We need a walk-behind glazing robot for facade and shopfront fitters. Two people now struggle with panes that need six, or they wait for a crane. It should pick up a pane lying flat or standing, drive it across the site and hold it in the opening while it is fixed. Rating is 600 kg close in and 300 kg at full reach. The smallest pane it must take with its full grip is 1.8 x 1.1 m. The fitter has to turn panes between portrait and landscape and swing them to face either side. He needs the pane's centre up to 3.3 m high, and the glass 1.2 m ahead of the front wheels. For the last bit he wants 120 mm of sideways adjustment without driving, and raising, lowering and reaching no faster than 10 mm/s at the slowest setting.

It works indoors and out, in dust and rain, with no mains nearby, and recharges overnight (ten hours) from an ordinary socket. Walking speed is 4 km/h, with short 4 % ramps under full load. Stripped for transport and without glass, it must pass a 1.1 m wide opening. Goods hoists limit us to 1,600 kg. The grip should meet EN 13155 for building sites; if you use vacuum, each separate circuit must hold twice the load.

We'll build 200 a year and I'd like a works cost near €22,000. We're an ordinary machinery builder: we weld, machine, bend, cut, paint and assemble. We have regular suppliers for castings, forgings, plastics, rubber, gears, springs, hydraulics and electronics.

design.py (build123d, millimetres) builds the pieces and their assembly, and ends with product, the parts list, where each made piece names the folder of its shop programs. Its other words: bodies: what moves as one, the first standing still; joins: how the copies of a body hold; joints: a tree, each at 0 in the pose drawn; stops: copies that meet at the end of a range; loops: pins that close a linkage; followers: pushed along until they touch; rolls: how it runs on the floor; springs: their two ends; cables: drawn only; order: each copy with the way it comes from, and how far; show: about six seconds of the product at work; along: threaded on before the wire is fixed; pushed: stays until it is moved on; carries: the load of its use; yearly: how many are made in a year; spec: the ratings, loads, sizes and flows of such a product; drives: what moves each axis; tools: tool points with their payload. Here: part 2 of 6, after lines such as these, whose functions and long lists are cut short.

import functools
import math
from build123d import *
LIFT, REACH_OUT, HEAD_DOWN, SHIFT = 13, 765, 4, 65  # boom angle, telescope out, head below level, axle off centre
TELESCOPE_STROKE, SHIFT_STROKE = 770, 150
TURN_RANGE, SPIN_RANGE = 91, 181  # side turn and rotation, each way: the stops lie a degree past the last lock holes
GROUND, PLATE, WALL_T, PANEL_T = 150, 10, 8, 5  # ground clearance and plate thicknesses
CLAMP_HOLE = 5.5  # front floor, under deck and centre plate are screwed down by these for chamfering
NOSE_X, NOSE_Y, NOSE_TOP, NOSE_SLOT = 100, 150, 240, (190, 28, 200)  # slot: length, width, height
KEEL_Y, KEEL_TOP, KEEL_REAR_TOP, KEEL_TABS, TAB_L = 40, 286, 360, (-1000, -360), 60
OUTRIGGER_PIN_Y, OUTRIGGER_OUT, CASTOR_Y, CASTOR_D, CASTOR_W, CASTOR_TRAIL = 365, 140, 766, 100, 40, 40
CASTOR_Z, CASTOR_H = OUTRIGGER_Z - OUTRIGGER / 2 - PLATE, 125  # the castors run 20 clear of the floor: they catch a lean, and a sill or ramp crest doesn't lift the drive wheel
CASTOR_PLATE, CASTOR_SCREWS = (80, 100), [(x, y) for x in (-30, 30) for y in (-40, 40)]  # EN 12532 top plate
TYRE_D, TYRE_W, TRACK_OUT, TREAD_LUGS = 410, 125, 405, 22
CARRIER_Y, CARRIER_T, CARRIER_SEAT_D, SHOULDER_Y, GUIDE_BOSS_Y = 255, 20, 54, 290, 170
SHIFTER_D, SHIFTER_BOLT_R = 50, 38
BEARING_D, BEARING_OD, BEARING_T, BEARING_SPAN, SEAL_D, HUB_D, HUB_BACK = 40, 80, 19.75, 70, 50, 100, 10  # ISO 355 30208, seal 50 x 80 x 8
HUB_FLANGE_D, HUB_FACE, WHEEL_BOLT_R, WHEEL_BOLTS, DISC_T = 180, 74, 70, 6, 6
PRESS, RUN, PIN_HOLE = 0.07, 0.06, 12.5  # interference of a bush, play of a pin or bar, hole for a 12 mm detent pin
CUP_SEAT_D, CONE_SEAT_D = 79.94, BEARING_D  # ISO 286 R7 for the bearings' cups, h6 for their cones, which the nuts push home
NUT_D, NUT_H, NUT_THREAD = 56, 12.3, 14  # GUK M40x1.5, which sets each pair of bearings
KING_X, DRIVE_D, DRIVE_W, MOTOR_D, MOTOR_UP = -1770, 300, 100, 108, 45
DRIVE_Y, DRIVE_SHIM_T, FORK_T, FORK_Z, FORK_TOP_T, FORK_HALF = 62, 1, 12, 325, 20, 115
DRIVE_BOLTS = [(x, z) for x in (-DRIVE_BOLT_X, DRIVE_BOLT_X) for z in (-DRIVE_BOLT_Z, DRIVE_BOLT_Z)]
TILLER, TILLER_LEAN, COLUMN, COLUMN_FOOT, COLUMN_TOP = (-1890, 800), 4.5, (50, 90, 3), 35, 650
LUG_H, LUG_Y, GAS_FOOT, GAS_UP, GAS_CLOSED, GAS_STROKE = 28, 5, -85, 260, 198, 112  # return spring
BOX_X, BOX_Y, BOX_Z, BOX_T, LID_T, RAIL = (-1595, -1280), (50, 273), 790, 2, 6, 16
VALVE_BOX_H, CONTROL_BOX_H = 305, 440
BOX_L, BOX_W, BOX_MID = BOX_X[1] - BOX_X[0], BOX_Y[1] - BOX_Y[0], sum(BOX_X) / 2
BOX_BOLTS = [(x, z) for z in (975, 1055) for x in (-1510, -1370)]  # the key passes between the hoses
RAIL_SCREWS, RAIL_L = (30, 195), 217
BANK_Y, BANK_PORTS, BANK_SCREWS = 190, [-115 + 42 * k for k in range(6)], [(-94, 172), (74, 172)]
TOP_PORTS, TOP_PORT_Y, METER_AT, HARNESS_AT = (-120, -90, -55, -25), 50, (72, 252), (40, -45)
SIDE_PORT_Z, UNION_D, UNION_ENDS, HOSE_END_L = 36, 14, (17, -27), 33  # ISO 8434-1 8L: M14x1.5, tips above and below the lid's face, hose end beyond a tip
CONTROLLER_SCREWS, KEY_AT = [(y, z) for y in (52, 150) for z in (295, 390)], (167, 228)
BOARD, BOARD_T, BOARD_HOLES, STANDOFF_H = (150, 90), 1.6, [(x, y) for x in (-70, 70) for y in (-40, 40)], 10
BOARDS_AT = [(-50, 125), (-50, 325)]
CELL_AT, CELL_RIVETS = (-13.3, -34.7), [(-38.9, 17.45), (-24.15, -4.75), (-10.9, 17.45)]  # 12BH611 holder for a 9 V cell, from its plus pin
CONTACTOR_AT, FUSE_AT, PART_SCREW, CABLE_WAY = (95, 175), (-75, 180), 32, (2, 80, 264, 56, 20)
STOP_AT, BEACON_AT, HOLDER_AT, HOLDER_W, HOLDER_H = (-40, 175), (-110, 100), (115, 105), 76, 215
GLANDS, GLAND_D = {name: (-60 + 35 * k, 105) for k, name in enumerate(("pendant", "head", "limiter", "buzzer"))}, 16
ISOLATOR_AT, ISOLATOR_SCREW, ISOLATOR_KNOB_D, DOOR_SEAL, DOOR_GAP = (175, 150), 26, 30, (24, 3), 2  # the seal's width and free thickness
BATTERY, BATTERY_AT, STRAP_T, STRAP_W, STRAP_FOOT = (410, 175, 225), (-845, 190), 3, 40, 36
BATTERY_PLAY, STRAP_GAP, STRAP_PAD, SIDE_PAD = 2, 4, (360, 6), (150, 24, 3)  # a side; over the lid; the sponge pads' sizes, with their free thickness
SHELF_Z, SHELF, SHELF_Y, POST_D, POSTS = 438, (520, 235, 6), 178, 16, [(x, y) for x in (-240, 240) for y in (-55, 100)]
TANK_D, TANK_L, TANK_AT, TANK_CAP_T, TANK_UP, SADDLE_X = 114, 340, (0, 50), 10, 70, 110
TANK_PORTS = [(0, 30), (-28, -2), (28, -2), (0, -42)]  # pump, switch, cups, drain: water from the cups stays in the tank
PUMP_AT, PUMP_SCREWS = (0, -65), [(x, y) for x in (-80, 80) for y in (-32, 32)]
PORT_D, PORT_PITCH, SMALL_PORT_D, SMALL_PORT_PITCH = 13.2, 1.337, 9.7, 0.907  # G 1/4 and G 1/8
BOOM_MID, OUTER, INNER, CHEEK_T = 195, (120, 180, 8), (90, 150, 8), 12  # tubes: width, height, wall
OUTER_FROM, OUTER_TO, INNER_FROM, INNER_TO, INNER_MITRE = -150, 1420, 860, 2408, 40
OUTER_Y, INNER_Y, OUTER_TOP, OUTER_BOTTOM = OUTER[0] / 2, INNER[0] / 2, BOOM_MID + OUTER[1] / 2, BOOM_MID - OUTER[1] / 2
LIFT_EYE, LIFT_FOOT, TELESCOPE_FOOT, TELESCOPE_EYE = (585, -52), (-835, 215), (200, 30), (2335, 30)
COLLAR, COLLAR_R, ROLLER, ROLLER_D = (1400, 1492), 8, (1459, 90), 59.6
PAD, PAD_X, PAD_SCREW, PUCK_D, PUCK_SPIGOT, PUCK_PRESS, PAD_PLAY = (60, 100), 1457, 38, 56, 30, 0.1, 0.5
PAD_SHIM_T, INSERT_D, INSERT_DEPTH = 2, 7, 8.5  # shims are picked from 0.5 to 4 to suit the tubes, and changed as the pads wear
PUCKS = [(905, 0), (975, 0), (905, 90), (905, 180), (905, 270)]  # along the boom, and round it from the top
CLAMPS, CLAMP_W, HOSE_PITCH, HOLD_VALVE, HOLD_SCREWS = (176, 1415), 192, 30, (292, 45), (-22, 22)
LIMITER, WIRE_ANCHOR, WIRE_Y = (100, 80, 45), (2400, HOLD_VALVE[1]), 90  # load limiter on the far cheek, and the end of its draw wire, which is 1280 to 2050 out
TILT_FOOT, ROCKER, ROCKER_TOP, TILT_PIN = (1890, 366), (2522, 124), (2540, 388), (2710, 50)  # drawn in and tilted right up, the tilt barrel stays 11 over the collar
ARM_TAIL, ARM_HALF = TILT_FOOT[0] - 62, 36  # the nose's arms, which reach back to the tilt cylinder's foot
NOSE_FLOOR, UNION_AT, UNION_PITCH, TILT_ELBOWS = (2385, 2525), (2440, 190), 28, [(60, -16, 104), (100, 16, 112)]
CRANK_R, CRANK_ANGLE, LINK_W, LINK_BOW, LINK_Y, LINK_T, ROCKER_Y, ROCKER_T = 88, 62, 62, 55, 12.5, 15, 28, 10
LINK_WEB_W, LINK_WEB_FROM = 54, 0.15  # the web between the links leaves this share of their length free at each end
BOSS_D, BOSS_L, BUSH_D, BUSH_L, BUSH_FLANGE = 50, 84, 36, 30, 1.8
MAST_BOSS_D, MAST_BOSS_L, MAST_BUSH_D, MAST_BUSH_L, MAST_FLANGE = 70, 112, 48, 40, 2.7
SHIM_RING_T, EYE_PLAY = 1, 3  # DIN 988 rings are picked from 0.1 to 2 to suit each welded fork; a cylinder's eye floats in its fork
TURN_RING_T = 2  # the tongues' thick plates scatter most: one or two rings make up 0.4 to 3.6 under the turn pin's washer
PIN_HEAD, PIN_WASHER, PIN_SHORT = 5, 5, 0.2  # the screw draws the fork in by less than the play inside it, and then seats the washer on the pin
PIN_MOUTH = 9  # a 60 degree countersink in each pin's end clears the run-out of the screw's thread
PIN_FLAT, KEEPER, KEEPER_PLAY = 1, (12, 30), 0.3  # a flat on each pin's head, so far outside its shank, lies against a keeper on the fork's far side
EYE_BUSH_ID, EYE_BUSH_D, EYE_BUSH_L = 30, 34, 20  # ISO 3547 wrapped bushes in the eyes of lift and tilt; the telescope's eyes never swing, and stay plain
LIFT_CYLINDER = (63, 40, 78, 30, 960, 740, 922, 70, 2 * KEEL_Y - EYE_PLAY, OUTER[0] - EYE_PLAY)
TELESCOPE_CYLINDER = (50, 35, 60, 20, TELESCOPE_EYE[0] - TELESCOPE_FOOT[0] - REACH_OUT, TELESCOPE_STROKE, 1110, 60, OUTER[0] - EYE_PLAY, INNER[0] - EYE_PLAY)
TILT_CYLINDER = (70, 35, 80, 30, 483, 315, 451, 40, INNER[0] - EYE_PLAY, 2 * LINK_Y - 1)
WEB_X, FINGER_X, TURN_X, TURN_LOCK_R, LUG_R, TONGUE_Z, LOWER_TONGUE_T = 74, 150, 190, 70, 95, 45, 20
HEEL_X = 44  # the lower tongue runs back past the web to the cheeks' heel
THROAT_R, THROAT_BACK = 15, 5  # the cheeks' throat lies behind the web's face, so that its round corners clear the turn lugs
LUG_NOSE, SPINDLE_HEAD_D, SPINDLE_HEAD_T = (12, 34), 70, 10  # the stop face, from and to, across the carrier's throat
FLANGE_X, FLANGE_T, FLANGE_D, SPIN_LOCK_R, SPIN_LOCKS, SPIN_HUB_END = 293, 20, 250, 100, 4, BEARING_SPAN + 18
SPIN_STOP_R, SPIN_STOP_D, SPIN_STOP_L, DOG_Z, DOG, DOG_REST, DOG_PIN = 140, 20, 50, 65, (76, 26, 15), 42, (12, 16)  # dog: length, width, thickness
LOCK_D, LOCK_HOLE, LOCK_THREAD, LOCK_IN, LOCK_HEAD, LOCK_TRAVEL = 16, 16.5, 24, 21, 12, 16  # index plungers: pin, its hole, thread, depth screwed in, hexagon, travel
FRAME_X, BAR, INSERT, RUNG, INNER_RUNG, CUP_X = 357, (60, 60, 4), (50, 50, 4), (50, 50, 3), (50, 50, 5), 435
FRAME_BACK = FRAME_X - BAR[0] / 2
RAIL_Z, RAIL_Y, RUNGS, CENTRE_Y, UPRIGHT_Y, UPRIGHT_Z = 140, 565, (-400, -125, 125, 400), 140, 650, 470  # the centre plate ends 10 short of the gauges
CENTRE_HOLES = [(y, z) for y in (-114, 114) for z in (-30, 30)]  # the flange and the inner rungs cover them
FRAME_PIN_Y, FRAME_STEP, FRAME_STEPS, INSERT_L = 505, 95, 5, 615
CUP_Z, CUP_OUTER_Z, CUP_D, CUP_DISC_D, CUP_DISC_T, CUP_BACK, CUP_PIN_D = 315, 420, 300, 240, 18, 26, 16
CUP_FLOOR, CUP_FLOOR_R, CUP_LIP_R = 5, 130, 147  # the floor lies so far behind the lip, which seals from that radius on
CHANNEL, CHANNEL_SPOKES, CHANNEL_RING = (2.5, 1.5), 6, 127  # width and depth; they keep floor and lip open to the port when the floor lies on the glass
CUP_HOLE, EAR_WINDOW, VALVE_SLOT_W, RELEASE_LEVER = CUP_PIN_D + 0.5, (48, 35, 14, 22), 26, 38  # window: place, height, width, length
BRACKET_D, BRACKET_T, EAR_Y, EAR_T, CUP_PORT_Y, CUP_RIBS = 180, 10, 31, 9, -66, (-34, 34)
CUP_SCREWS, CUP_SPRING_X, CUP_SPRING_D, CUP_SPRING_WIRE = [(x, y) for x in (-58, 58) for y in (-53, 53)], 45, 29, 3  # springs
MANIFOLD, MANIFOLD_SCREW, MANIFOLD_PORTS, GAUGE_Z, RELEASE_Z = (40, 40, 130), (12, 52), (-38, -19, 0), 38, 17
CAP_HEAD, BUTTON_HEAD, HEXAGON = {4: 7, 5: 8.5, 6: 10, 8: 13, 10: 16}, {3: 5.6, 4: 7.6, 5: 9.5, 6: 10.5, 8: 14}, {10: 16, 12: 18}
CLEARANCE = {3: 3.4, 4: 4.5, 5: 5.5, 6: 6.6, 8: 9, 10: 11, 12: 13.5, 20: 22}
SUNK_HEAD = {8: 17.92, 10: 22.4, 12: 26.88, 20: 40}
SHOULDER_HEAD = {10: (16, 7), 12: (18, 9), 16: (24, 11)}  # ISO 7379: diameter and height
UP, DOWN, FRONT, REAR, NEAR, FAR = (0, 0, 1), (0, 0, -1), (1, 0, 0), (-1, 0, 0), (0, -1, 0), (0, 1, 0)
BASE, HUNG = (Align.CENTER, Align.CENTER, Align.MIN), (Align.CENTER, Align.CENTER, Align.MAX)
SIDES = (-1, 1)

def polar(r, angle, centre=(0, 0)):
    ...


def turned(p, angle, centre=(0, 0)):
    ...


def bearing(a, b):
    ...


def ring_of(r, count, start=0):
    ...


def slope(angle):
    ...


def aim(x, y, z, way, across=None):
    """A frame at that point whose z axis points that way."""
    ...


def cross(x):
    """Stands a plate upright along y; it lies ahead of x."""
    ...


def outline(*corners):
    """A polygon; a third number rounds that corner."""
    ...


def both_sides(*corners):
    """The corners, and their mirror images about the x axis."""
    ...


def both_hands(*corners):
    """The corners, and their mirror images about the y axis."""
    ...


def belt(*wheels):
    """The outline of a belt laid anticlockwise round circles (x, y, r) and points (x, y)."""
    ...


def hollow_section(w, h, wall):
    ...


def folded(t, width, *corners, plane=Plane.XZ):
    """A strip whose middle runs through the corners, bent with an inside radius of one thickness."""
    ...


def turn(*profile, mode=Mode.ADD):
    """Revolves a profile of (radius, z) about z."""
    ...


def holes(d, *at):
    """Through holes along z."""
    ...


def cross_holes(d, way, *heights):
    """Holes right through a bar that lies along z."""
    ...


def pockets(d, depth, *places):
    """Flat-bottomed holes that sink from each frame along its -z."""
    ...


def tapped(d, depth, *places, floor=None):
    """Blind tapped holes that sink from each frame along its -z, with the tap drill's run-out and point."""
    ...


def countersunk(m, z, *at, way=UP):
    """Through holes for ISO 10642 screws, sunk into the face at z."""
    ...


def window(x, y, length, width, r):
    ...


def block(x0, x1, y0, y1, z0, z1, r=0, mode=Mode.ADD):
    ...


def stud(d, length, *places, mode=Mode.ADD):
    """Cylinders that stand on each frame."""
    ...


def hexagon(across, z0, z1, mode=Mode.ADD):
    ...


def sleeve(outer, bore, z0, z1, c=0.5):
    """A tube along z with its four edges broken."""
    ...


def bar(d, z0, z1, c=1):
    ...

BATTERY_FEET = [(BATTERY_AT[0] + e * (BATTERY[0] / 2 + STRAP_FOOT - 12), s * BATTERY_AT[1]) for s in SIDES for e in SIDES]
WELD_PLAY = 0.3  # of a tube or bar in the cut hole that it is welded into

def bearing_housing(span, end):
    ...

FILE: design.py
# ================================================================ boxes: x from their middle, y from the mast, z from their foot
LID_L = BOX_L - 2 * BOX_T
RAIL_X = LID_L / 2 - RAIL / 2


def rail_heights(height):
    return LID_T + RAIL / 2, height - LID_T - RAIL / 2


VALVE_RAILS, CONTROL_RAILS = rail_heights(VALVE_BOX_H), rail_heights(CONTROL_BOX_H)[:1]  # the control box's lid is welded in with a tight seam


def box_shell(height, hand, screwed):
    """A channel of sheet, open away from the mast; hand is -1 on the near side. The rails at these heights are screwed to it."""
    x, y = BOX_L / 2 - BOX_T / 2, hand * BOX_T / 2
    with BuildPart() as p:
        add(folded(BOX_T, height, (-x, hand * BOX_W), (-x, y), (x, y), (x, hand * BOX_W), plane=Plane.XY.offset(height / 2)))
        pockets(CLEARANCE[8], 10, *[aim(bx - BOX_MID, 0, bz - BOX_Z, (0, -hand, 0)) for bx, bz in BOX_BOLTS])
        pockets(CLEARANCE[6], 5, *[aim(e * BOX_L / 2, hand * at, z, (e, 0, 0)) for e in SIDES for at in RAIL_SCREWS for z in screwed])
    return p.part


def make_valve_box():
    with BuildPart() as p:
        add(box_shell(VALVE_BOX_H, -1, VALVE_RAILS))
        with Locations((BOX_L / 2, -METER_AT[0], METER_AT[1])):
            Box(10, 45, 45, mode=Mode.SUBTRACT)  # DIN 43700 cut-out for a 48 x 48 meter
    return p.part


def make_control_box():
    with BuildPart() as p:
        add(box_shell(CONTROL_BOX_H, 1, CONTROL_RAILS))
        pockets(CLEARANCE[6], 5, *[aim(BOX_L / 2, y, z, FRONT) for y, z in CONTROLLER_SCREWS])
        pockets(22.3, 5, aim(BOX_L / 2, *KEY_AT, FRONT))  # IEC 60947 22 mm switch
        pockets(ISOLATOR_KNOB_D + 0.5, 5, aim(-BOX_L / 2, *ISOLATOR_AT, REAR))
        pockets(CLEARANCE[6], 5, *[aim(-BOX_L / 2, ISOLATOR_AT[0] + e * ISOLATOR_SCREW, ISOLATOR_AT[1], REAR) for e in SIDES])
        pockets(4.2, 5, *[aim(x + a, 0, z + b, NEAR) for x, z in BOARDS_AT for a, b in BOARD_HOLES])
    return p.part


def box_door(height):
    with BuildPart() as p:
        extrude(outline(*both_hands((BOX_L / 2, 0, 2), (BOX_L / 2, height, 2))), amount=BOX_T)
        holes(CLEARANCE[6], *[(e * RAIL_X, z) for e in SIDES for z in rail_heights(height)])
    return p.part


def make_valve_door():
    return box_door(VALVE_BOX_H)


def make_control_door():
    return box_door(CONTROL_BOX_H)


def make_box_rail():
    with BuildPart() as p:
        Box(RAIL, RAIL, RAIL_L, align=BASE)
        cross_holes(6, FRONT, *[BOX_W - at for at in RAIL_SCREWS])
        tapped(6, 12, aim(0, 0, 0, DOWN))
    return p.part


def box_lid(hand):
    return outline(*both_hands((LID_L / 2, hand * BOX_T, 3), (LID_L / 2, hand * BOX_W)))


def make_valve_floor():
    with BuildPart() as p:
        extrude(box_lid(-1), amount=LID_T)
        holes(28, *[(x, -BANK_Y) for x in BANK_PORTS])
        holes(CLEARANCE[8], *[(x, -y) for x, y in BANK_SCREWS])
        holes(20, HARNESS_AT)
    return p.part


def make_valve_lid():
    with BuildPart() as p:
        extrude(box_lid(-1), amount=LID_T)
        holes(UNION_D + 0.5, *[(x, -TOP_PORT_Y) for x in TOP_PORTS])
    return p.part


def make_control_floor():
    with BuildPart() as p:
        extrude(box_lid(1), amount=LID_T)
        holes(6, *[(x + e * PART_SCREW, y) for x, y in (CONTACTOR_AT, FUSE_AT) for e in SIDES])
        window(*CABLE_WAY)
    return p.part


def make_control_lid():
    with BuildPart() as p:
        extrude(box_lid(1), amount=LID_T)
        holes(22.3, STOP_AT, BEACON_AT)  # IEC 60947 22 mm switch and lamp
        holes(6, *[(HOLDER_AT[0] - 25, HOLDER_AT[1] + e * 22) for e in SIDES])
        holes(GLAND_D, *GLANDS.values())
    return p.part


def make_pendant_holder():
    with BuildPart() as p:
        add(folded(STRAP_T, HOLDER_W, (-45, STRAP_T / 2), (STRAP_T / 2, STRAP_T / 2), (STRAP_T / 2, HOLDER_H)))
        pockets(CLEARANCE[6], 10, *[Pos(-25, e * 22, STRAP_T) for e in SIDES])
        cross_holes(22.3, FRONT, 115)
    return p.part


def circuit_board():
    with BuildPart() as p:
        Box(*BOARD, BOARD_T, align=BASE)
        holes(3.2, *BOARD_HOLES)
    return p.part


def make_valve_board():
    return circuit_board()


def make_alarm_board():
    with BuildPart() as p:
        add(circuit_board())
        holes(2.6, *[(CELL_AT[0] + x, CELL_AT[1] + y) for x, y in CELL_RIVETS])
    return p.part


# ================================================================ battery straps and vacuum sets
STRAP_HALF = [(BATTERY[0] / 2 + STRAP_FOOT, STRAP_T / 2), *[(BATTERY[0] / 2 + BATTERY_PLAY + STRAP_T / 2, z + STRAP_T / 2) for z in (0, BATTERY[2] + STRAP_GAP)]]
STRAP_CORNERS = both_hands(*STRAP_HALF)[::-1]


def make_battery_strap():
    with BuildPart() as p:
        add(folded(STRAP_T, STRAP_W, *STRAP_CORNERS))
        holes(CLEARANCE[8], *[(x - BATTERY_AT[0], 0) for x, y in BATTERY_FEET[:2]])
    return p.part


def make_battery_stop():  # welded on its outer side only
    with BuildPart() as p:
        extrude(outline(*both_hands((150, 0), (150, 25, 8))), amount=PANEL_T)
    return p.part


def make_shelf():
    with BuildPart() as p:
        with BuildSketch():
            RectangleRounded(*SHELF[:2], 10)
        extrude(amount=SHELF[2])
        holes(CLEARANCE[8], *POSTS)
        holes(6, *[(PUMP_AT[0] + x, PUMP_AT[1] + y) for x, y in PUMP_SCREWS])
    return p.part


def make_tank_saddle():
    with BuildPart() as p:
        extrude(outline(*both_hands((50, 0), (50, TANK_UP - 35))), amount=PANEL_T)
        holes(TANK_D, (0, TANK_UP))
    return p.part


def make_tank_tube():
    with BuildPart() as p:
        with BuildSketch():
            Circle(TANK_D / 2)
            Circle(TANK_D / 2 - 3, mode=Mode.SUBTRACT)
        extrude(amount=TANK_L / 2, both=True)
    return p.part


def make_tank_end():
    with BuildPart() as p:
        Cylinder(TANK_D / 2, TANK_CAP_T, align=BASE)
    return p.part


def make_tank_head():
    with BuildPart() as p:
        Cylinder(TANK_D / 2, TANK_CAP_T, align=BASE)
        holes(PORT_D, *TANK_PORTS)
    return p.part


# ================================================================ boom
def make_outer_boom():
    with BuildPart() as p:
        with BuildSketch(Plane.XY.offset(OUTER_FROM)):
            add(hollow_section(*OUTER))
        extrude(amount=OUTER_TO - OUTER_FROM)
    return p.part


def make_boom_cap():
    with BuildPart() as p:
        with BuildSketch():
            RectangleRounded(OUTER[0] - 6, OUTER[1] - 6, 14)
        extrude(amount=WALL_T)
    return p.part


def make_pivot_cheek():
    with BuildPart() as p:
        extrude(outline((OUTER_FROM - 5, 265, 25), (OUTER_FROM - 8, 60, 200), (-15, -145, 70), (205, -5, 60), (325, 0, 25), (338, 110, 60), (338, 265, 20)), amount=CHEEK_T)
        holes(40, (0, 0))
        holes(20, TELESCOPE_FOOT)
        holes(6, (CLAMPS[0], CLAMP_W))
        holes(6, *[(HOLD_VALVE[0], HOLD_VALVE[1] + dz) for dz in HOLD_SCREWS])
    return p.part


def make_lift_lug():
    x, z = LIFT_EYE
    with BuildPart() as p:
        extrude(belt((x, z, 50), (x + 180, OUTER_BOTTOM + 40), (x - 115, OUTER_BOTTOM + 40)), amount=CHEEK_T)
        holes(30, LIFT_EYE)
    return p.part


def make_collar_side():
    a, b = COLLAR
    with BuildPart() as p:
        extrude(outline((a, OUTER_TOP), (a, 54, 25), (b, 54, 25), (b, OUTER_TOP)), amount=CHEEK_T)
        holes(20, ROLLER)
        holes(6, (CLAMPS[1], CLAMP_W))
        holes(CLEARANCE[6], *[(PAD_X, BOOM_MID + e * PAD_SCREW) for e in SIDES])
    return p.part


def make_collar_top():
    a, b = COLLAR
    with BuildPart() as p:
        extrude(outline(*both_sides((b, OUTER_Y + 6), (a, OUTER_Y + 6))), amount=CHEEK_T)
        fillet(p.edges().filter_by(Axis.X).group_by(Axis.Z)[-1], COLLAR_R)
        holes(CLEARANCE[6], *[(PAD_X, e * PAD_SCREW) for e in SIDES])
    return p.part


MOUTH_PAD_T, PAD_SCREWS = OUTER_Y - INNER_Y - PAD_PLAY - PAD_SHIM_T, [(0, e * PAD_SCREW) for e in SIDES]
ROLLER_Y = OUTER_Y - EYE_PLAY / 2


def make_mouth_pad():
    with BuildPart() as p:
        with BuildSketch():
            RectangleRounded(*PAD, 6)
        extrude(amount=MOUTH_PAD_T)
        pockets(INSERT_D, INSERT_DEPTH, *[Pos(x, y, MOUTH_PAD_T) for x, y in PAD_SCREWS])
    return p.part


def make_mouth_shim():
    with BuildPart() as p:
        with BuildSketch():
            RectangleRounded(*PAD, 6)
        extrude(amount=PAD_SHIM_T)
        holes(CLEARANCE[6], *PAD_SCREWS)
    return p.part


def make_tail_pad():  # a push fit in its hole, so that it stays while the boom is slid home
    r, s, t, foot = PUCK_D / 2, (PUCK_SPIGOT + PUCK_PRESS) / 2, MOUTH_PAD_T - OUTER[2], 1 - INNER[2] - PAD_SHIM_T
    with BuildPart() as p:
        turn((0, foot), (s - 0.5, foot), (s, foot + 0.5), (s, 0), (r, 0), (r, t - 1.5), (r - 1.5, t), (0, t))
    return p.part


def make_tail_shim():
    with BuildPart() as p:
        Cylinder(PUCK_D / 2, PAD_SHIM_T, align=BASE)
        holes(PUCK_SPIGOT + 0.5, (0, 0))
    return p.part


def make_boom_roller():
    with BuildPart() as p:
        sleeve(ROLLER_D, 23, -ROLLER_Y, ROLLER_Y, 1)
    return p.part


def puck_place(along, angle):
    """On the inner boom, whose length is z and whose top is +y."""
    return Rot(0, 0, angle) * aim(0, (INNER[0] if angle % 180 else INNER[1]) / 2, along, FAR)


def make_inner_boom():
    with BuildPart() as p:
        with BuildSketch(Plane.XY.offset(INNER_FROM)):
            add(hollow_section(*INNER))
        extrude(amount=INNER_TO - INNER_FROM + INNER[1])
        split(bisect_by=Plane((0, 0, INNER_TO), z_dir=(0, slope(INNER_MITRE), 1)), keep=Keep.BOTTOM)
        pockets(PUCK_SPIGOT, INNER[2] + 1, *[puck_place(*at) for at in PUCKS])
    return p.part


def make_nose_cheek():
    tail, arm, back, tip = ARM_TAIL, ARM_HALF, 2352, TILT_PIN[0] + 55
    with BuildPart() as p:
        extrude(outline((tail, TILT_FOOT[1] + arm, 6), (tail, TILT_FOOT[1] - arm, 6), (back, TILT_FOOT[1] - arm, 25), (back, 72, 8), (TELESCOPE_EYE[0] - 32, 56, 15),
                        (TELESCOPE_EYE[0] - 32, 0, 20), (tip, 0, 45), (tip, 108, 40), (back + 8, TILT_FOOT[1] + arm, 50)), amount=CHEEK_T)
        holes(30, TILT_FOOT, ROCKER, TILT_PIN)
        holes(20, TELESCOPE_EYE)
        holes(6, UNION_AT, WIRE_ANCHOR)
    return p.part


def make_nose_tie():
    with BuildPart() as p:
        Box(INNER[0], 2 * ARM_HALF - 12, WALL_T, align=BASE)
    return p.part


def make_nose_floor():
    with BuildPart() as p:
        extrude(outline(*both_sides((NOSE_FLOOR[1], INNER_Y), (NOSE_FLOOR[0], INNER_Y))), amount=WALL_T)
    return p.part


# ================================================================ pins and bushes
def pivot_pin(d, grip):
    """Its head lies on z = 0, with the flat toward x; a washer and screw at its foot draw it tight in the fork."""
    r, head, foot = (d - RUN) / 2, d / 2 + 5, PIN_SHORT - grip
    with BuildPart() as p:
        turn((0, foot + PIN_MOUTH / 2 / slope(30)), (PIN_MOUTH / 2, foot), (r - 1, foot), (r, foot + 1), (r, 0), (head, 0), (head, PIN_HEAD - 1), (head - 1, PIN_HEAD), (0, PIN_HEAD))
        split(bisect_by=Plane.YZ.offset(d / 2 + PIN_FLAT), keep=Keep.BOTTOM)
        tapped(8, 18, aim(0, 0, foot, DOWN))
    return p.part


def make_pin_keeper():  # set by a gauge in the pin's hole, and welded along its back and ends
    with BuildPart() as p:
        Box(*KEEPER, PIN_HEAD, align=(Align.MIN, Align.CENTER, Align.MIN))
    return p.part


BOOM_GRIP, NOSE_GRIP, LINK_GRIP, FOOT_GRIP = OUTER[0] + 2 * CHEEK_T, INNER[0] + 2 * CHEEK_T, 2 * (ROCKER_Y + ROCKER_T), 2 * (KEEL_Y + PLATE)
TURN_GRIP = 2 * TONGUE_Z + CHEEK_T + LOWER_TONGUE_T


def make_boom_pin():
    return pivot_pin(40, BOOM_GRIP + SHIM_RING_T)


def make_lift_pin():
    return pivot_pin(30, BOOM_GRIP + SHIM_RING_T)


def make_foot_pin():
    return pivot_pin(30, FOOT_GRIP)


def make_nose_pin():
    return pivot_pin(30, NOSE_GRIP + SHIM_RING_T)


def make_turn_pin():
    return pivot_pin(30, TURN_GRIP + TURN_RING_T)


def make_link_pin():
    return pivot_pin(30, LINK_GRIP + SHIM_RING_T)


def make_long_pin():
    return pivot_pin(20, BOOM_GRIP + SHIM_RING_T)


def make_short_pin():
    return pivot_pin(20, NOSE_GRIP + SHIM_RING_T)


def pin_washer(d):
    with BuildPart() as p:
        bar(d + 10, 0, PIN_WASHER, 0.5)
        countersunk(8, PIN_WASHER, (0, 0))
    return p.part


def make_large_pin_washer():
    return pin_washer(40)


def make_pin_washer():
    return pin_washer(30)


def make_small_pin_washer():
    return pin_washer(20)


def flanged_bush(d, outer, length, flange):
    b, r = d / 2 + RUN / 2, (outer + PRESS) / 2
    with BuildPart() as p:
        turn((b + 0.5, -length), (r - 0.7, -length), (r, 0.7 - length), (r, 0), (outer / 2 + 6, 0), (outer / 2 + 6, flange), (b + 0.5, flange), (b, flange - 0.5), (b, 0.5 - length))
    return p.part


def make_mast_bush():
    return flanged_bush(40, MAST_BUSH_D, MAST_BUSH_L, MAST_FLANGE)


def make_bush():
    return flanged_bush(30, BUSH_D, BUSH_L, BUSH_FLANGE)


def make_boss():
    with BuildPart() as p:
        sleeve(BOSS_D, BUSH_D, -BOSS_L / 2, BOSS_L / 2, 1)
        pockets(6, BOSS_D / 2, aim(BOSS_D / 2, 0, 0, FRONT))
    return p.part


# ================================================================ tilt linkage and wrist
TILT = -HEAD_DOWN - LIFT
ROCKER_L = math.dist(ROCKER, ROCKER_TOP)
CRANK = polar(CRANK_R, CRANK_ANGLE)
LINK_END = polar(CRANK_R, CRANK_ANGLE + TILT, TILT_PIN)
LINK_L = math.dist(ROCKER_TOP, LINK_END)


def make_rocker():
    with BuildPart() as p:
        extrude(belt((0, 0, 38), (ROCKER_L, 0, 31)), amount=ROCKER_T)
        holes(BOSS_D + WELD_PLAY, (0, 0))
        holes(30, (ROCKER_L, 0))
    return p.part

def make_curved_link():
    with BuildPart() as p:
        with BuildSketch():
            with BuildLine(mode=Mode.PRIVATE):
                middle = SagittaArc((0, 0), (LINK_L, 0), LINK_BOW)
            SlotArc(middle, LINK_W)
        extrude(amount=LINK_T)
        holes(34, (0, 0), (LINK_L, 0))
    return p.part


def make_link_web():
    with BuildPart() as p:
        with BuildSketch():
            with BuildLine():
                middle = SagittaArc((0, 0), (LINK_L, 0), LINK_BOW, mode=Mode.PRIVATE)
                inner, outer = [ThreePointArc(*[middle @ u + (middle % u).cross(Vector(UP)) * s * LINK_WEB_W / 2 for u in (LINK_WEB_FROM, 0.5, 1 - LINK_WEB_FROM)]) for s in SIDES]
                Line(inner @ 0, outer @ 0)
                Line(inner @ 1, outer @ 1)
            make_face()
        extrude(amount=2 * LINK_Y)
    return p.part


def make_carrier_cheek():
    top, low, throat = TONGUE_Z + CHEEK_T, -TONGUE_Z - LOWER_TONGUE_T, WEB_X + CHEEK_T - THROAT_BACK
    with BuildPart() as p:
        extrude(belt((0, 0, 42), (HEEL_X, low), (FINGER_X, low), (FINGER_X, top), (*CRANK, 32)), amount=ROCKER_T)
        window(throat + 100, 0, 200, 2 * TONGUE_Z, THROAT_R)
        holes(BOSS_D + WELD_PLAY, (0, 0))
        holes(30, CRANK)
    return p.part


def make_carrier_web():
    with BuildPart() as p:
        Box(2 * ROCKER_Y, 2 * TONGUE_Z, CHEEK_T, align=BASE)
    return p.part


def tongue(t, back, locked):
    with BuildPart() as p:
        extrude(outline(*both_sides((TURN_X + 42, 42, 41), (FINGER_X + 1, 42, 8), (FINGER_X + 1, ROCKER_Y), (back, ROCKER_Y))), amount=t)
        holes(30, (TURN_X, 0))
        if locked:
            holes(LOCK_THREAD, (TURN_X - TURN_LOCK_R, 0))
    return p.part


def make_upper_tongue():
    return tongue(CHEEK_T, WEB_X, False)


def make_lower_tongue():
    return tongue(LOWER_TONGUE_T, HEEL_X, True)


def make_turn_lug():
    """A nose on each side meets the carrier's web at the end of the side turn; the notch clears the spindle's head and weld."""
    front, notch = FLANGE_X - TURN_X, SPINDLE_HEAD_D / 2 + 3
    first, last = [turned((TURN_X - WEB_X - CHEEK_T, -across), 180 - TURN_RANGE) for across in LUG_NOSE]
    with BuildPart() as p:
        with BuildSketch():
            Circle(LUG_R)
            add(outline(*both_sides((0, LUG_R), first, last, (last[0] + 12, LUG_R), (front, LUG_R), (front, notch), (front - SPINDLE_HEAD_T - 4, notch, 4))))
            with Locations((front - SPINDLE_HEAD_T - 4, 0)):
                Rectangle(20, 2 * notch - 8, align=(Align.MIN, Align.CENTER), mode=Mode.SUBTRACT)
        extrude(amount=CHEEK_T)
        holes(BOSS_D + WELD_PLAY, (0, 0))
        holes(LOCK_HOLE, *[polar(TURN_LOCK_R, a) for a in (90, 180, 270)])
    return p.part


# a pin on the frame throws the dog over from one post to the other, so the frame turns a full circle and no more
DOG_AT, DOG_HOLE, DOG_GAP, DOG_PUSH = (0, DOG_Z), DOG_PIN[0] + 0.1, (DOG[1] + SPIN_STOP_D) / 2, polar(SPIN_STOP_R, SPIN_RANGE - 90)
DOG_SWING = bearing(DOG_AT, DOG_PUSH) - 90 + math.degrees(math.asin(DOG_GAP / math.dist(DOG_AT, DOG_PUSH)))
DOG_POSTS = [turned((s * DOG_GAP, DOG_REST), -s * DOG_SWING, DOG_AT) for s in SIDES]


def make_rotation_flange():
    with BuildPart() as p:
        Cylinder(FLANGE_D / 2, FLANGE_T, align=BASE)
        holes(SEAL_D + WELD_PLAY, (0, 0))
        holes(LOCK_THREAD, (0, -SPIN_LOCK_R))
        holes(10, DOG_AT)
        holes(SPIN_STOP_D + WELD_PLAY, *DOG_POSTS)
    return p.part


def make_stop_dog():
    length, width, t = DOG
    with BuildPart() as p:
        extrude(belt((0, 0, width / 2), (0, length, width / 2)), amount=t)
        holes(DOG_HOLE, (0, 0))
    return p.part


def make_rotation_stop():  # plug-welded at its front end
    with BuildPart() as p:
        bar(SPIN_STOP_D, -SPIN_STOP_L, 0, 2)
    return p.part


SPINDLE_X = FRAME_BACK - CHEEK_T + HUB_BACK  # its shoulder


def make_spindle():  # its head seats on the flange's back, which squares it, and takes an 8 mm fillet weld all round
    foot, head, seal, seat, end = FLANGE_X - SPINDLE_X, SPINDLE_HEAD_D / 2, SEAL_D / 2, CONE_SEAT_D / 2, BEARING_SPAN + NUT_THREAD
    back = foot - SPINDLE_HEAD_T
    with BuildPart() as p:
        turn((0, back), (head - 1, back), (head, back + 1), (head, foot), (seal, foot), (seal, -1), (seal - 1, 0), (seat, 0), (seat, end - 1), (seat - 1, end), (0, end))
    return p.part


# ================================================================ frame and cups
def make_rotation_hub():
    return bearing_housing(BEARING_SPAN, SPIN_HUB_END)


def make_centre_plate():
    with BuildPart() as p:
        with BuildSketch():
            RectangleRounded(2 * CENTRE_Y, 2 * RAIL_Z + BAR[1] - 20, 6)
        extrude(amount=CHEEK_T)
        holes(HUB_D + WELD_PLAY, (0, 0))
        holes(LOCK_HOLE, *ring_of(SPIN_LOCK_R, SPIN_LOCKS))
        holes(SPIN_STOP_D + WELD_PLAY, (0, -SPIN_STOP_R))
        holes(CLAMP_HOLE, *CENTRE_HOLES)
    return p.part


def make_frame_rail():
    with BuildPart() as p:
        extrude(hollow_section(*BAR), amount=RAIL_Y, both=True)
        cross_holes(PIN_HOLE, FRONT, -FRAME_PIN_Y, FRAME_PIN_Y)
    return p.part


def make_rung():
    with BuildPart() as p:
        extrude(hollow_section(*RUNG), amount=RAIL_Z - BAR[1] / 2, both=True)
    return p.part


def make_inner_rung():
    with BuildPart() as p:
        extrude(hollow_section(*INNER_RUNG), amount=RAIL_Z - BAR[1] / 2, both=True)
        pockets(5, 10, *[aim(MANIFOLD_SCREW[0], RUNG[1] / 2, e * MANIFOLD_SCREW[1], FAR) for e in SIDES])
    return p.part


def make_middle_upright():
    foot = RAIL_Z + BAR[1] / 2
    with BuildPart() as p:
        with BuildSketch(Plane.XY.offset(foot)):
            add(hollow_section(*BAR))
        extrude(amount=UPRIGHT_Z - foot)
        cross_holes(CUP_HOLE, FAR, CUP_Z, CUP_OUTER_Z)
    return p.part


def make_outer_upright():
    with BuildPart() as p:
        extrude(hollow_section(*BAR), amount=UPRIGHT_Z, both=True)
        cross_holes(CUP_HOLE, FAR, -CUP_OUTER_Z, -CUP_Z, 0, CUP_Z, CUP_OUTER_Z)
    return p.part


def make_frame_insert():
    first = UPRIGHT_Y - BAR[1] / 2 - FRAME_PIN_Y
    with BuildPart() as p:
        extrude(hollow_section(*INSERT), amount=INSERT_L)
        cross_holes(PIN_HOLE, FRONT, *[first + k * FRAME_STEP for k in range(FRAME_STEPS)])
    return p.part


def make_manifold():
    w, t, h = MANIFOLD
    with BuildPart() as p:
        Box(w, t, h)
        tapped(PORT_D, 12, Pos(0, 0, h / 2), floor=h - 20)
        tapped(SMALL_PORT_D, 10, aim(0, t / 2, RELEASE_Z, FAR), *[aim(-w / 2, 0, z, REAR) for z in (*MANIFOLD_PORTS, GAUGE_Z)], floor=w / 2)
        pockets(CLEARANCE[5], t, *[aim(MANIFOLD_SCREW[0], t / 2, e * MANIFOLD_SCREW[1], FAR) for e in SIDES])
    return p.part


# a cup faces +z, with its face on z = 0; its upright runs along x
CUP_PIN_Z = FRAME_X - CUP_X
CUP_SPRING_L = CUP_X - FRAME_X - BAR[0] / 2 - CUP_BACK


def make_cup_pad():
    r, disc, skin = CUP_D / 2, CUP_DISC_D / 2, CUP_DISC_T - CUP_BACK
    half, bed = CHANNEL[0] / 2, -CUP_FLOOR - CHANNEL[1]
    with BuildPart() as spoke:  # it climbs the lip, and runs out just inside the seal
        extrude(Plane.XZ * outline((0, bed), (CUP_FLOOR_R, bed), (CUP_LIP_R - 4, -2.5), (CUP_LIP_R - 1, 0), (0, 0)), amount=half, both=True)
    with BuildPart() as p:
        turn((0, -CUP_FLOOR), (CUP_FLOOR_R, -CUP_FLOOR), (CUP_LIP_R, 0), (r, 0), (r, -3), (r - 12, -17, 25), (disc + 4, -CUP_BACK), (disc, -CUP_BACK), (disc, skin), (0, skin))
        turn((CHANNEL_RING - half, bed), (CHANNEL_RING + half, bed), (CHANNEL_RING + half, 0), (CHANNEL_RING - half, 0), mode=Mode.SUBTRACT)
        with PolarLocations(0, CHANNEL_SPOKES, start_angle=-90):  # the first runs through the port
            add(spoke.part, mode=Mode.SUBTRACT)
        holes(PORT_D + 3, (0, CUP_PORT_Y))
    return p.part


def make_cup_disc():
    with BuildPart() as p:
        Cylinder(CUP_DISC_D / 2, CUP_DISC_T, align=BASE)
        holes(PORT_D, (0, CUP_PORT_Y))
        tapped(6, 11.5, *[aim(x, y, 0, DOWN) for x, y in CUP_SCREWS])
    return p.part


def ear_windows():
    x, z, width, length = EAR_WINDOW
    with BuildSketch(mode=Mode.PRIVATE) as sketch:
        with Locations(*[(e * x, z) for e in SIDES]):
            RectangleRounded(width, length, 2)
    return Plane.XZ * sketch.sketch


def make_cup_bracket(drilled=True):
    """It lies on the cup's back at z = 0 and rises toward the upright."""
    pin, foot = -CUP_PIN_Z - CUP_BACK, 74
    with BuildPart() as p:
        Cylinder(BRACKET_D / 2, BRACKET_T, align=BASE)
        for s in SIDES:
            with BuildSketch(Plane.XZ.offset(s * (EAR_Y + EAR_T / 2))):
                add(outline(*both_hands((foot, BRACKET_T), (foot - 22, pin + 22, 15))))
            extrude(amount=EAR_T / 2, both=True)
            for x in CUP_RIBS:
                with BuildSketch(Plane.YZ.offset(x)):
                    add(outline((s * (EAR_Y + EAR_T), BRACKET_T), (s * 76, BRACKET_T), (s * (EAR_Y + EAR_T), pin + 12)))
                extrude(amount=3, both=True)
        fillet([e for w in p.faces().filter_by(Plane.XY).group_by(Axis.Z)[1][0].inner_wires() for e in w.edges() if e.length > 15], 1)
        extrude(belt((0, -CUP_PORT_Y, VALVE_SLOT_W / 2), (0, BRACKET_D, VALVE_SLOT_W / 2)), amount=BRACKET_T, mode=Mode.SUBTRACT)  # it goes on over the tightened valve
        holes(CUP_SPRING_D + 1, *[(e * CUP_SPRING_X, 0) for e in SIDES])
        extrude(ear_windows(), amount=BRACKET_D / 2, both=True, mode=Mode.SUBTRACT)
        if drilled:
            holes(CLEARANCE[6], *CUP_SCREWS)
            cross_holes(CUP_PIN_D + 0.1, FAR, pin)
    return p.part


def make_cup_spring():
    with BuildPart() as p:
        Cylinder(CUP_SPRING_D / 2, CUP_SPRING_L, align=BASE)
        holes(CUP_SPRING_D - 2 * CUP_SPRING_WIRE, (0, 0))
    return p.part


# ================================================================ bought: fasteners
def shank(d, length, top=0):
    turn((0, -length), (0.4 * d, -length), (d / 2, 0.1 * d - length), (d / 2, top), (0, top))


@functools.cache
def make_cap_screw(d, length):
    with BuildPart() as p:
        shank(d, length)
        turn((0, 0), (CAP_HEAD[d] / 2, 0), (CAP_HEAD[d] / 2, 0.9 * d), (CAP_HEAD[d] / 2 - 0.1 * d, d), (0, d))
        hexagon(0.78 * d, 0.45 * d, d, Mode.SUBTRACT)
    return p.part


@functools.cache
def make_button_screw(d, length):
    r, k = BUTTON_HEAD[d] / 2, 0.55 * d
    with BuildPart() as p:
        shank(d, length)
        turn((0, 0), (r, 0), (r, 0.2 * k), (0.65 * r, k, 0.3 * d), (0, k))
        hexagon(0.6 * d, 0.3 * k, k, Mode.SUBTRACT)
    return p.part


@functools.cache
def make_sunk_screw(d, length):
    k = (SUNK_HEAD[d] - d) / 2
    with BuildPart() as p:
        shank(d, length, -k)
        turn((0, -k), (d / 2, -k), (SUNK_HEAD[d] / 2, 0), (0, 0))
        hexagon(0.62 * d, -0.4 * d, 0, Mode.SUBTRACT)
    return p.part


@functools.cache
def make_hexagon_bolt(d, length):
    with BuildPart() as p:
        shank(d, length)
        hexagon(HEXAGON[d], 0, 0.63 * d)
    return p.part


def make_shoulder_screw(shoulder, length, d, thread):
    r, k = SHOULDER_HEAD[shoulder][0] / 2, SHOULDER_HEAD[shoulder][1]
    with BuildPart() as p:
        shank(d, length + thread, -length)
        turn((0, -length), (shoulder / 2 - 0.02, -length), (shoulder / 2 - 0.02, 0), (r, 0), (r, k - 1), (r - 1, k), (0, k))
        hexagon(shoulder / 2, k / 2, k, Mode.SUBTRACT)
    return p.part


def make_nut(across, d, height):
    with BuildPart() as p:
        hexagon(across, 0, height)
        holes(d, (0, 0))
    return p.part


def make_bearing_nut():
    with BuildPart() as p:
        sleeve(NUT_D, BEARING_D, 0, NUT_H)
        with PolarLocations(NUT_D / 2, 4):
            Box(5, 6, 40, mode=Mode.SUBTRACT)
    return p.part


def make_spring_pin():  # ISO 8752
    with BuildPart() as p:
        Cylinder(5, 60)
        chamfer(p.edges().filter_by(GeomType.CIRCLE), 1)
        holes(6, (0, 0))
        block(3, 5, -0.6, 0.6, -30, 30, mode=Mode.SUBTRACT)
    return p.part


def make_standoff():
    with BuildPart() as p:
        Cylinder(2.1, BOX_T + STANDOFF_H, align=BASE)
        holes(3, (0, 0))
    return p.part


def make_plain_ring(outer, bore, z0, z1):
    with BuildPart() as p:
        stud(outer, z1 - z0, Pos(0, 0, z0))
        holes(bore, (0, 0))
    return p.part


def make_detent_pin(grip):  # its sprung ball is left out
    with BuildPart() as p:
        turn((0, -grip - 12), (4, -grip - 12), (6, -grip - 9), (6, 0), (10, 0), (10, 4), (6, 5), (6, 12), (0, 12))
        with Locations((0, -13, 8)):
            Torus(14, 1.5)
    return p.part


def make_grease_nipple():
    with BuildPart() as p:
        shank(6, 5.5)
        hexagon(7, 0, 3)
        turn((0, 3), (2.2, 3), (2.2, 6), (3.2, 7), (3.2, 9), (1.8, 10.5), (0, 10.5))
    return p.part


def make_lock_body():
    with BuildPart() as p:
        shank(LOCK_THREAD, LOCK_IN)
        hexagon(32, 0, LOCK_HEAD)
        holes(LOCK_D + 0.06, (0, 0))
    return p.part


def make_lock_plunger():
    r, tip = LOCK_D / 2, -LOCK_IN - LOCK_TRAVEL
    with BuildPart() as p:
        turn((0, tip), (r - 1, tip), (r, tip + 1), (r, LOCK_HEAD), (12, LOCK_HEAD), (12, 34), (20, 42, 2), (20, 54, 5), (0, 56))
    return p.part


# ================================================================ bought: bearings and seals
def make_bearing_cup():
    with BuildPart() as p:
        turn((32.4, 0), (38.5, 0), (BEARING_OD / 2, 1.5), (BEARING_OD / 2, 16), (36.3, 16))
    return p.part


def make_bearing_cone():
    """The inner ring with its set of rollers."""
    with BuildPart() as p:
        turn((BEARING_D / 2, 1.75), (32.75, 1.75), (36.1, 15.5), (28, 17), (28, BEARING_T), (21.5, BEARING_T), (BEARING_D / 2, BEARING_T - 1.5))
    return p.part


def make_ring(outer, bore, length):
    with BuildPart() as p:
        sleeve(outer, bore, 0, length, 0.3)
    return p.part


def make_tiller_bush():
    with BuildPart() as p:
        turn((10.03, -20), (11.5, -20), (11.5, 0), (15, 0), (15, 1.5), (10.03, 1.5))
    return p.part


def make_end_cover():
    r = BEARING_OD / 2
    with BuildPart() as p:
        turn((r - 2.5, -10), (r - 0.5, -10), (r, -9), (r, -0.5), (r - 0.5, 0), (0, 0), (0, -2), (r - 2.5, -2))
    return p.part


def make_edge_trim(length, width, r, t):
    """Closed round an opening in a plate that stands on z = 0."""
    with BuildPart() as p:
        for grow, z0, z1 in ((0, 0, t), (3, t, t + 2), (1, -1, 0)):
            with BuildSketch(Plane.XY.offset(z0)):
                RectangleRounded(length + 2 * grow, width + 2 * grow, r + grow)
            extrude(amount=z1 - z0)
        window(0, 0, length - 4, width - 4, r - 2)
    return p.part


def make_cable_gland():
    with BuildPart() as p:
        stud(GLAND_D, 8, Pos(0, 0, -8))
        hexagon(19, 0, 3.5)
        turn((0, 3.5), (7.6, 3.5), (7.6, 5.5), (10.6, 5.5), (10.6, 19), (7.6, 25), (0, 25))
        holes(9.5, (0, 0))
    return p.part


def make_door_seal():
    width, t = DOOR_SEAL
    with BuildPart() as p:
        extrude(outline(*both_hands((BOX_L / 2, 0, 2), (BOX_L / 2, CONTROL_BOX_H, 2))), amount=t)
        window(0, CONTROL_BOX_H / 2, BOX_L - 2 * width, CONTROL_BOX_H - 2 * width, 1)
        holes(CLEARANCE[6], *[(e * RAIL_X, z) for e in SIDES for z in rail_heights(CONTROL_BOX_H)])
    return p.part


def make_strip(length, width, t):
    with BuildPart() as p:
        Box(length, width, t, align=BASE)
    return p.part


def make_grommet(hole, t):
    r = hole / 2
    with BuildPart() as p:
        turn((r - 3, -2), (r, -2), (r + 1, 0), (r, 0), (r, t), (r + 3, t), (r + 3, t + 2), (r - 3, t + 2))
    return p.part


# ================================================================ bought: wheels
TYRE_FROM, TYRE_TO = TRACK_OUT - SHOULDER_Y - TYRE_W, TRACK_OUT - SHOULDER_Y


def make_tyre():
    a, b, r = TYRE_FROM, TYRE_TO, TYRE_D / 2
    mid = (a + b) / 2
    ribs = [(r - depth, mid + s * 17 + dz) for s in SIDES for depth, dz in ((0, -3), (7, -2), (7, 2), (0, 3))]
    with BuildPart() as groove:
        extrude(Plane.YZ.offset(r - 28) * outline((-4, 62), (-3, 26), (9, 8), (9, -3), (14, -3), (14, 11), (3, 28), (4, 62), (5, 75), (-5, 75)), amount=40)
        split(bisect_by=Plane((r - 9, 0, 44), z_dir=(1, 0, 0.05)))
    with BuildPart() as p:
        turn((106, a + 24), (135, a + 10), (135, a + 3), (168, a, 40), (r - 2, a + 7, 16), *ribs, (r - 2, b - 7, 16), (168, b, 40), (135, b - 3), (135, b - 10), (106, b - 24))
        with Locations(*[Pos(0, 0, mid) * Rot(0, 0, (k + f / 2) * 360 / TREAD_LUGS) * Rot(180 * f, 0, 0) for k in range(TREAD_LUGS) for f in (0, 1)]):
            add(groove.part, mode=Mode.SUBTRACT)
    return p.part


def make_rim():
    a, b = TYRE_FROM, TYRE_TO
    with BuildPart() as p:
        turn((HUB_D / 2, HUB_FACE), (100, HUB_FACE), (100, a + 18), (128, a + 4), (135, a + 4), (135, a + 10), (106, a + 24), (106, b - 24), (135, b - 10), (135, b - 4), (126, b - 4, 8),
             (100, b - 18, 10), (100, HUB_FACE + DISC_T), (HUB_D / 2, HUB_FACE + DISC_T))
        holes(CLEARANCE[12], *ring_of(WHEEL_BOLT_R, WHEEL_BOLTS, 15))
    return p.part


# the drive wheel's axis is z, which points to the near side; y is up
def make_drive_motor():
    with BuildPart() as p:
        turn(*both_sides((0, DRIVE_Y), (100, DRIVE_Y), (100, 20.2), (92, 20.2)))
        stud(MOTOR_D, 68, Pos(0, MOTOR_UP, DRIVE_Y))
        stud(MOTOR_D, 26, aim(0, MOTOR_UP, -DRIVE_Y, DOWN))
        pockets(10, 18, *[aim(x, y, s * DRIVE_Y, (0, 0, s)) for x, y in DRIVE_BOLTS for s in SIDES])
    return p.part


def make_drive_brake():
    with BuildPart() as p:
        turn((0, 0), (52, 0), (52, 14), (50, 16), (50, 40), (53, 41), (53, 50, 5), (0, 53))
    return p.part


def make_drive_hub():
    with BuildPart() as p:
        turn(*both_sides((92.1, 20), (100.2, 20), (100.2, 46), (112, 46)))
    return p.part


def make_drive_tyre():
    with BuildPart() as p:
        turn(*both_sides((112, DRIVE_W / 2 - 4), (130, DRIVE_W / 2), (DRIVE_D / 2, DRIVE_W / 2 - 3, 14)))
        with Locations(*[Rot(0, 0, 20 * k + 5 * s + 10) * Pos(DRIVE_D / 2, 0, s * 36) for k in range(18) for s in SIDES]):
            Box(14, 6, 44, mode=Mode.SUBTRACT)
    return p.part


def make_castor_head():
    with BuildPart() as p:
        with BuildSketch():
            RectangleRounded(*CASTOR_PLATE, 8)
        extrude(amount=-3)
        turn((0, -13), (9, -13), (9, -11), (6, -11), (6, -7), (34, -7), (36, -3), (0, -3))
        holes(CLEARANCE[8], *CASTOR_SCREWS)
    return p.part


def make_castor_fork():
    axle = (-CASTOR_TRAIL, CASTOR_D / 2 - CASTOR_H)
    with BuildPart() as p:
        stud(70, 3.6, Pos(0, 0, -10.8))
        for s in SIDES:
            extrude(Plane.XZ.offset(s * (CASTOR_W / 2 + 6)) * belt((*axle, 12), (26, -20), (26, -10), (-26, -10), (-44, -40)), amount=2, both=True)
        with Locations(aim(axle[0], 0, axle[1], FAR)):
            Cylinder(6, CASTOR_W + 24)
        pockets(12.2, 20, Pos(0, 0, 0))
    return p.part


def make_castor_wheel():
    with BuildPart() as p:
        turn(*both_sides((6.1, CASTOR_W / 2 + 3.5), (13, CASTOR_W / 2 + 3.5), (14, 11), (34, 11), (37, CASTOR_W / 2 - 1), (40, CASTOR_W / 2 - 1), (40, 6), (42, 6)))
    return p.part


def make_castor_tread():
    with BuildPart() as p:
        turn(*both_sides((42, 6), (40, 6), (40, CASTOR_W / 2), (CASTOR_D / 2, CASTOR_W / 2, 6)))
    return p.part


# ================================================================ bought: cylinders, drawn closed along x with the foot's pin on y
def cross_tube(x, pin, width):
    with Locations(aim(x, 0, 0, FAR)):
        Cylinder(pin * 0.9, width)
        Cylinder((EYE_BUSH_D if pin == EYE_BUSH_ID else pin + RUN) / 2, 200, mode=Mode.SUBTRACT)


def cylinder_barrel(bore, rod, tube, pin, closed, stroke, length, gland, foot, eye):
    neck = pin + 4
    with BuildPart() as p:
        stud(tube, length - neck - 12, cross(neck))
        stud(tube + 6, 12, cross(length - 12))
        stud(pin * 1.3, neck - pin * 0.6, cross(pin * 0.6))
        cross_tube(0, pin, foot)
        stud(bore, length - gland - neck - 16, cross(neck + 16), mode=Mode.SUBTRACT)
        stud(rod + 0.1, gland, cross(length - gland), mode=Mode.SUBTRACT)
    return p.part


def cylinder_rod(bore, rod, tube, pin, closed, stroke, length, gland, foot, eye):
    tail = pin + 20
    with BuildPart() as p:
        stud(bore - 0.1, length - gland - tail - stroke, cross(tail))
        stud(rod, closed - pin * 0.9 - 4 - tail, cross(tail))
        block(closed - pin * 0.9 - 4, closed - pin * 0.6, -min(rod, eye) / 2 + 1, min(rod, eye) / 2 - 1, -pin * 0.6, pin * 0.6)
        cross_tube(closed, pin, eye)
    return p.part


LIFT_PORTS = [(x, y) for y in (-16, 16) for x in (235, 268)]  # two hoses, and the transducers of the rod side and the piston side


def make_lift_barrel():
    tube, length = LIFT_CYLINDER[2], LIFT_CYLINDER[6]
    with BuildPart() as p:
        add(cylinder_barrel(*LIFT_CYLINDER))
        block(180, 290, -32, 32, tube / 2 - 5, tube / 2 + 45)  # counterbalance valve and pressure transducers
        stud(17, 14, *[Pos(x, y, tube / 2 + 45) for x, y in LIFT_PORTS])
        stud(10, length - 380, aim(285, 22, tube / 2 + 1, FRONT))
    return p.part


def make_lift_rod():
    return cylinder_rod(*LIFT_CYLINDER)


def make_telescope_barrel():
    tube, length = TELESCOPE_CYLINDER[2], TELESCOPE_CYLINDER[6]
    with BuildPart() as p:
        add(cylinder_barrel(*TELESCOPE_CYLINDER))
        extrude(Plane(cross(175)) * outline((-46, -14), (-26.5, -14), (-26.5, 10), (-22, 20), (-8, 27), (-8, 42), (-46, 42)), amount=70)  # port block
        stud(8, length - 320, aim(240, -24, 22, FRONT))
    return p.part


def make_telescope_rod():
    with BuildPart() as p:
        add(cylinder_rod(*TELESCOPE_CYLINDER))
        stud(42, 55, cross(TELESCOPE_CYLINDER[4] - 140))
    return p.part


def make_tilt_barrel():
    tube = TILT_CYLINDER[2]
    with BuildPart() as p:
        add(cylinder_barrel(*TILT_CYLINDER))
        block(46, 170, -28, 28, tube / 2 - 4, tube / 2 + 32)  # dual counterbalance valve
        stud(10, 195, aim(165, 0, tube / 2 + 17, FRONT))
        stud(17, 52, Pos(358, 0, tube / 2 - 3))
        for x, y, z in TILT_ELBOWS:
            stud(22, z + 14 - tube / 2, Pos(x, y, tube / 2))
            stud(19, 55, aim(x, y, z, FRONT))
    return p.part


def make_tilt_rod():
    return cylinder_rod(*TILT_CYLINDER)


# the side shift's cylinder lies along z, with its flange on z = 0
SHIFTER_TIP, SHIFTER_L = CARRIER_Y - SHIFT_STROKE / 2 - NOSE_Y - PLATE, SHIFT_STROKE + 75


def make_shift_barrel():
    with BuildPart() as p:
        with BuildSketch():
            RectangleRounded(74, 74, 8)
        extrude(amount=PLATE)
        stud(SHIFTER_D, SHIFTER_L, Pos(0, 0, -SHIFTER_L))
        holes(CLEARANCE[8], *ring_of(SHIFTER_BOLT_R, 4, 45))
        pockets(40, SHIFT_STROKE + 35, Pos(0, 0, -25))
        pockets(25.1, 40, Pos(0, 0, PLATE))
    return p.part


def make_shift_rod():
    with BuildPart() as p:
        stud(39.9, 35, Pos(0, 0, -SHIFT_STROKE - 60))
        stud(25, SHIFTER_TIP + SHIFT_STROKE + 25, Pos(0, 0, -SHIFT_STROKE - 25))
        pockets(12, 24, Pos(0, 0, SHIFTER_TIP))
    return p.part


def gas_eye(x):
    with Locations(aim(x, 0, 0, FAR)):
        Cylinder(10, 9.6)
        Cylinder(5.05, 20, mode=Mode.SUBTRACT)


def make_gas_barrel():
    with BuildPart() as p:
        stud(20, GAS_CLOSED - 52, cross(26))
        stud(8, 20, cross(7))
        gas_eye(0)
        stud(17, GAS_STROKE + 10, cross(32), mode=Mode.SUBTRACT)
        stud(8.1, GAS_CLOSED, cross(40), mode=Mode.SUBTRACT)
    return p.part


def make_gas_rod():
    with BuildPart() as p:
        stud(16.9, 10, cross(32))
        stud(8, GAS_CLOSED - 47, cross(40))
        gas_eye(GAS_CLOSED)
    return p.part


# ================================================================ bought: tiller head, in the column's coordinates
THROTTLE_AT, GRIP_FOOT, GRIP_LEAN = (-128, 862), (-70, 738), 38
TILLER_HEAD = [((27, COLUMN_TOP), (-27, COLUMN_TOP), 94), ((30, 715), (-38, 697), 100), ((8, 795), (-88, 732), 110), ((-60, 858), (-146, 765), 112),
               ((-140, 912), (-196, 800), 110), ((-188, 912), (-212, 822), 92)]  # sections: front, back, width
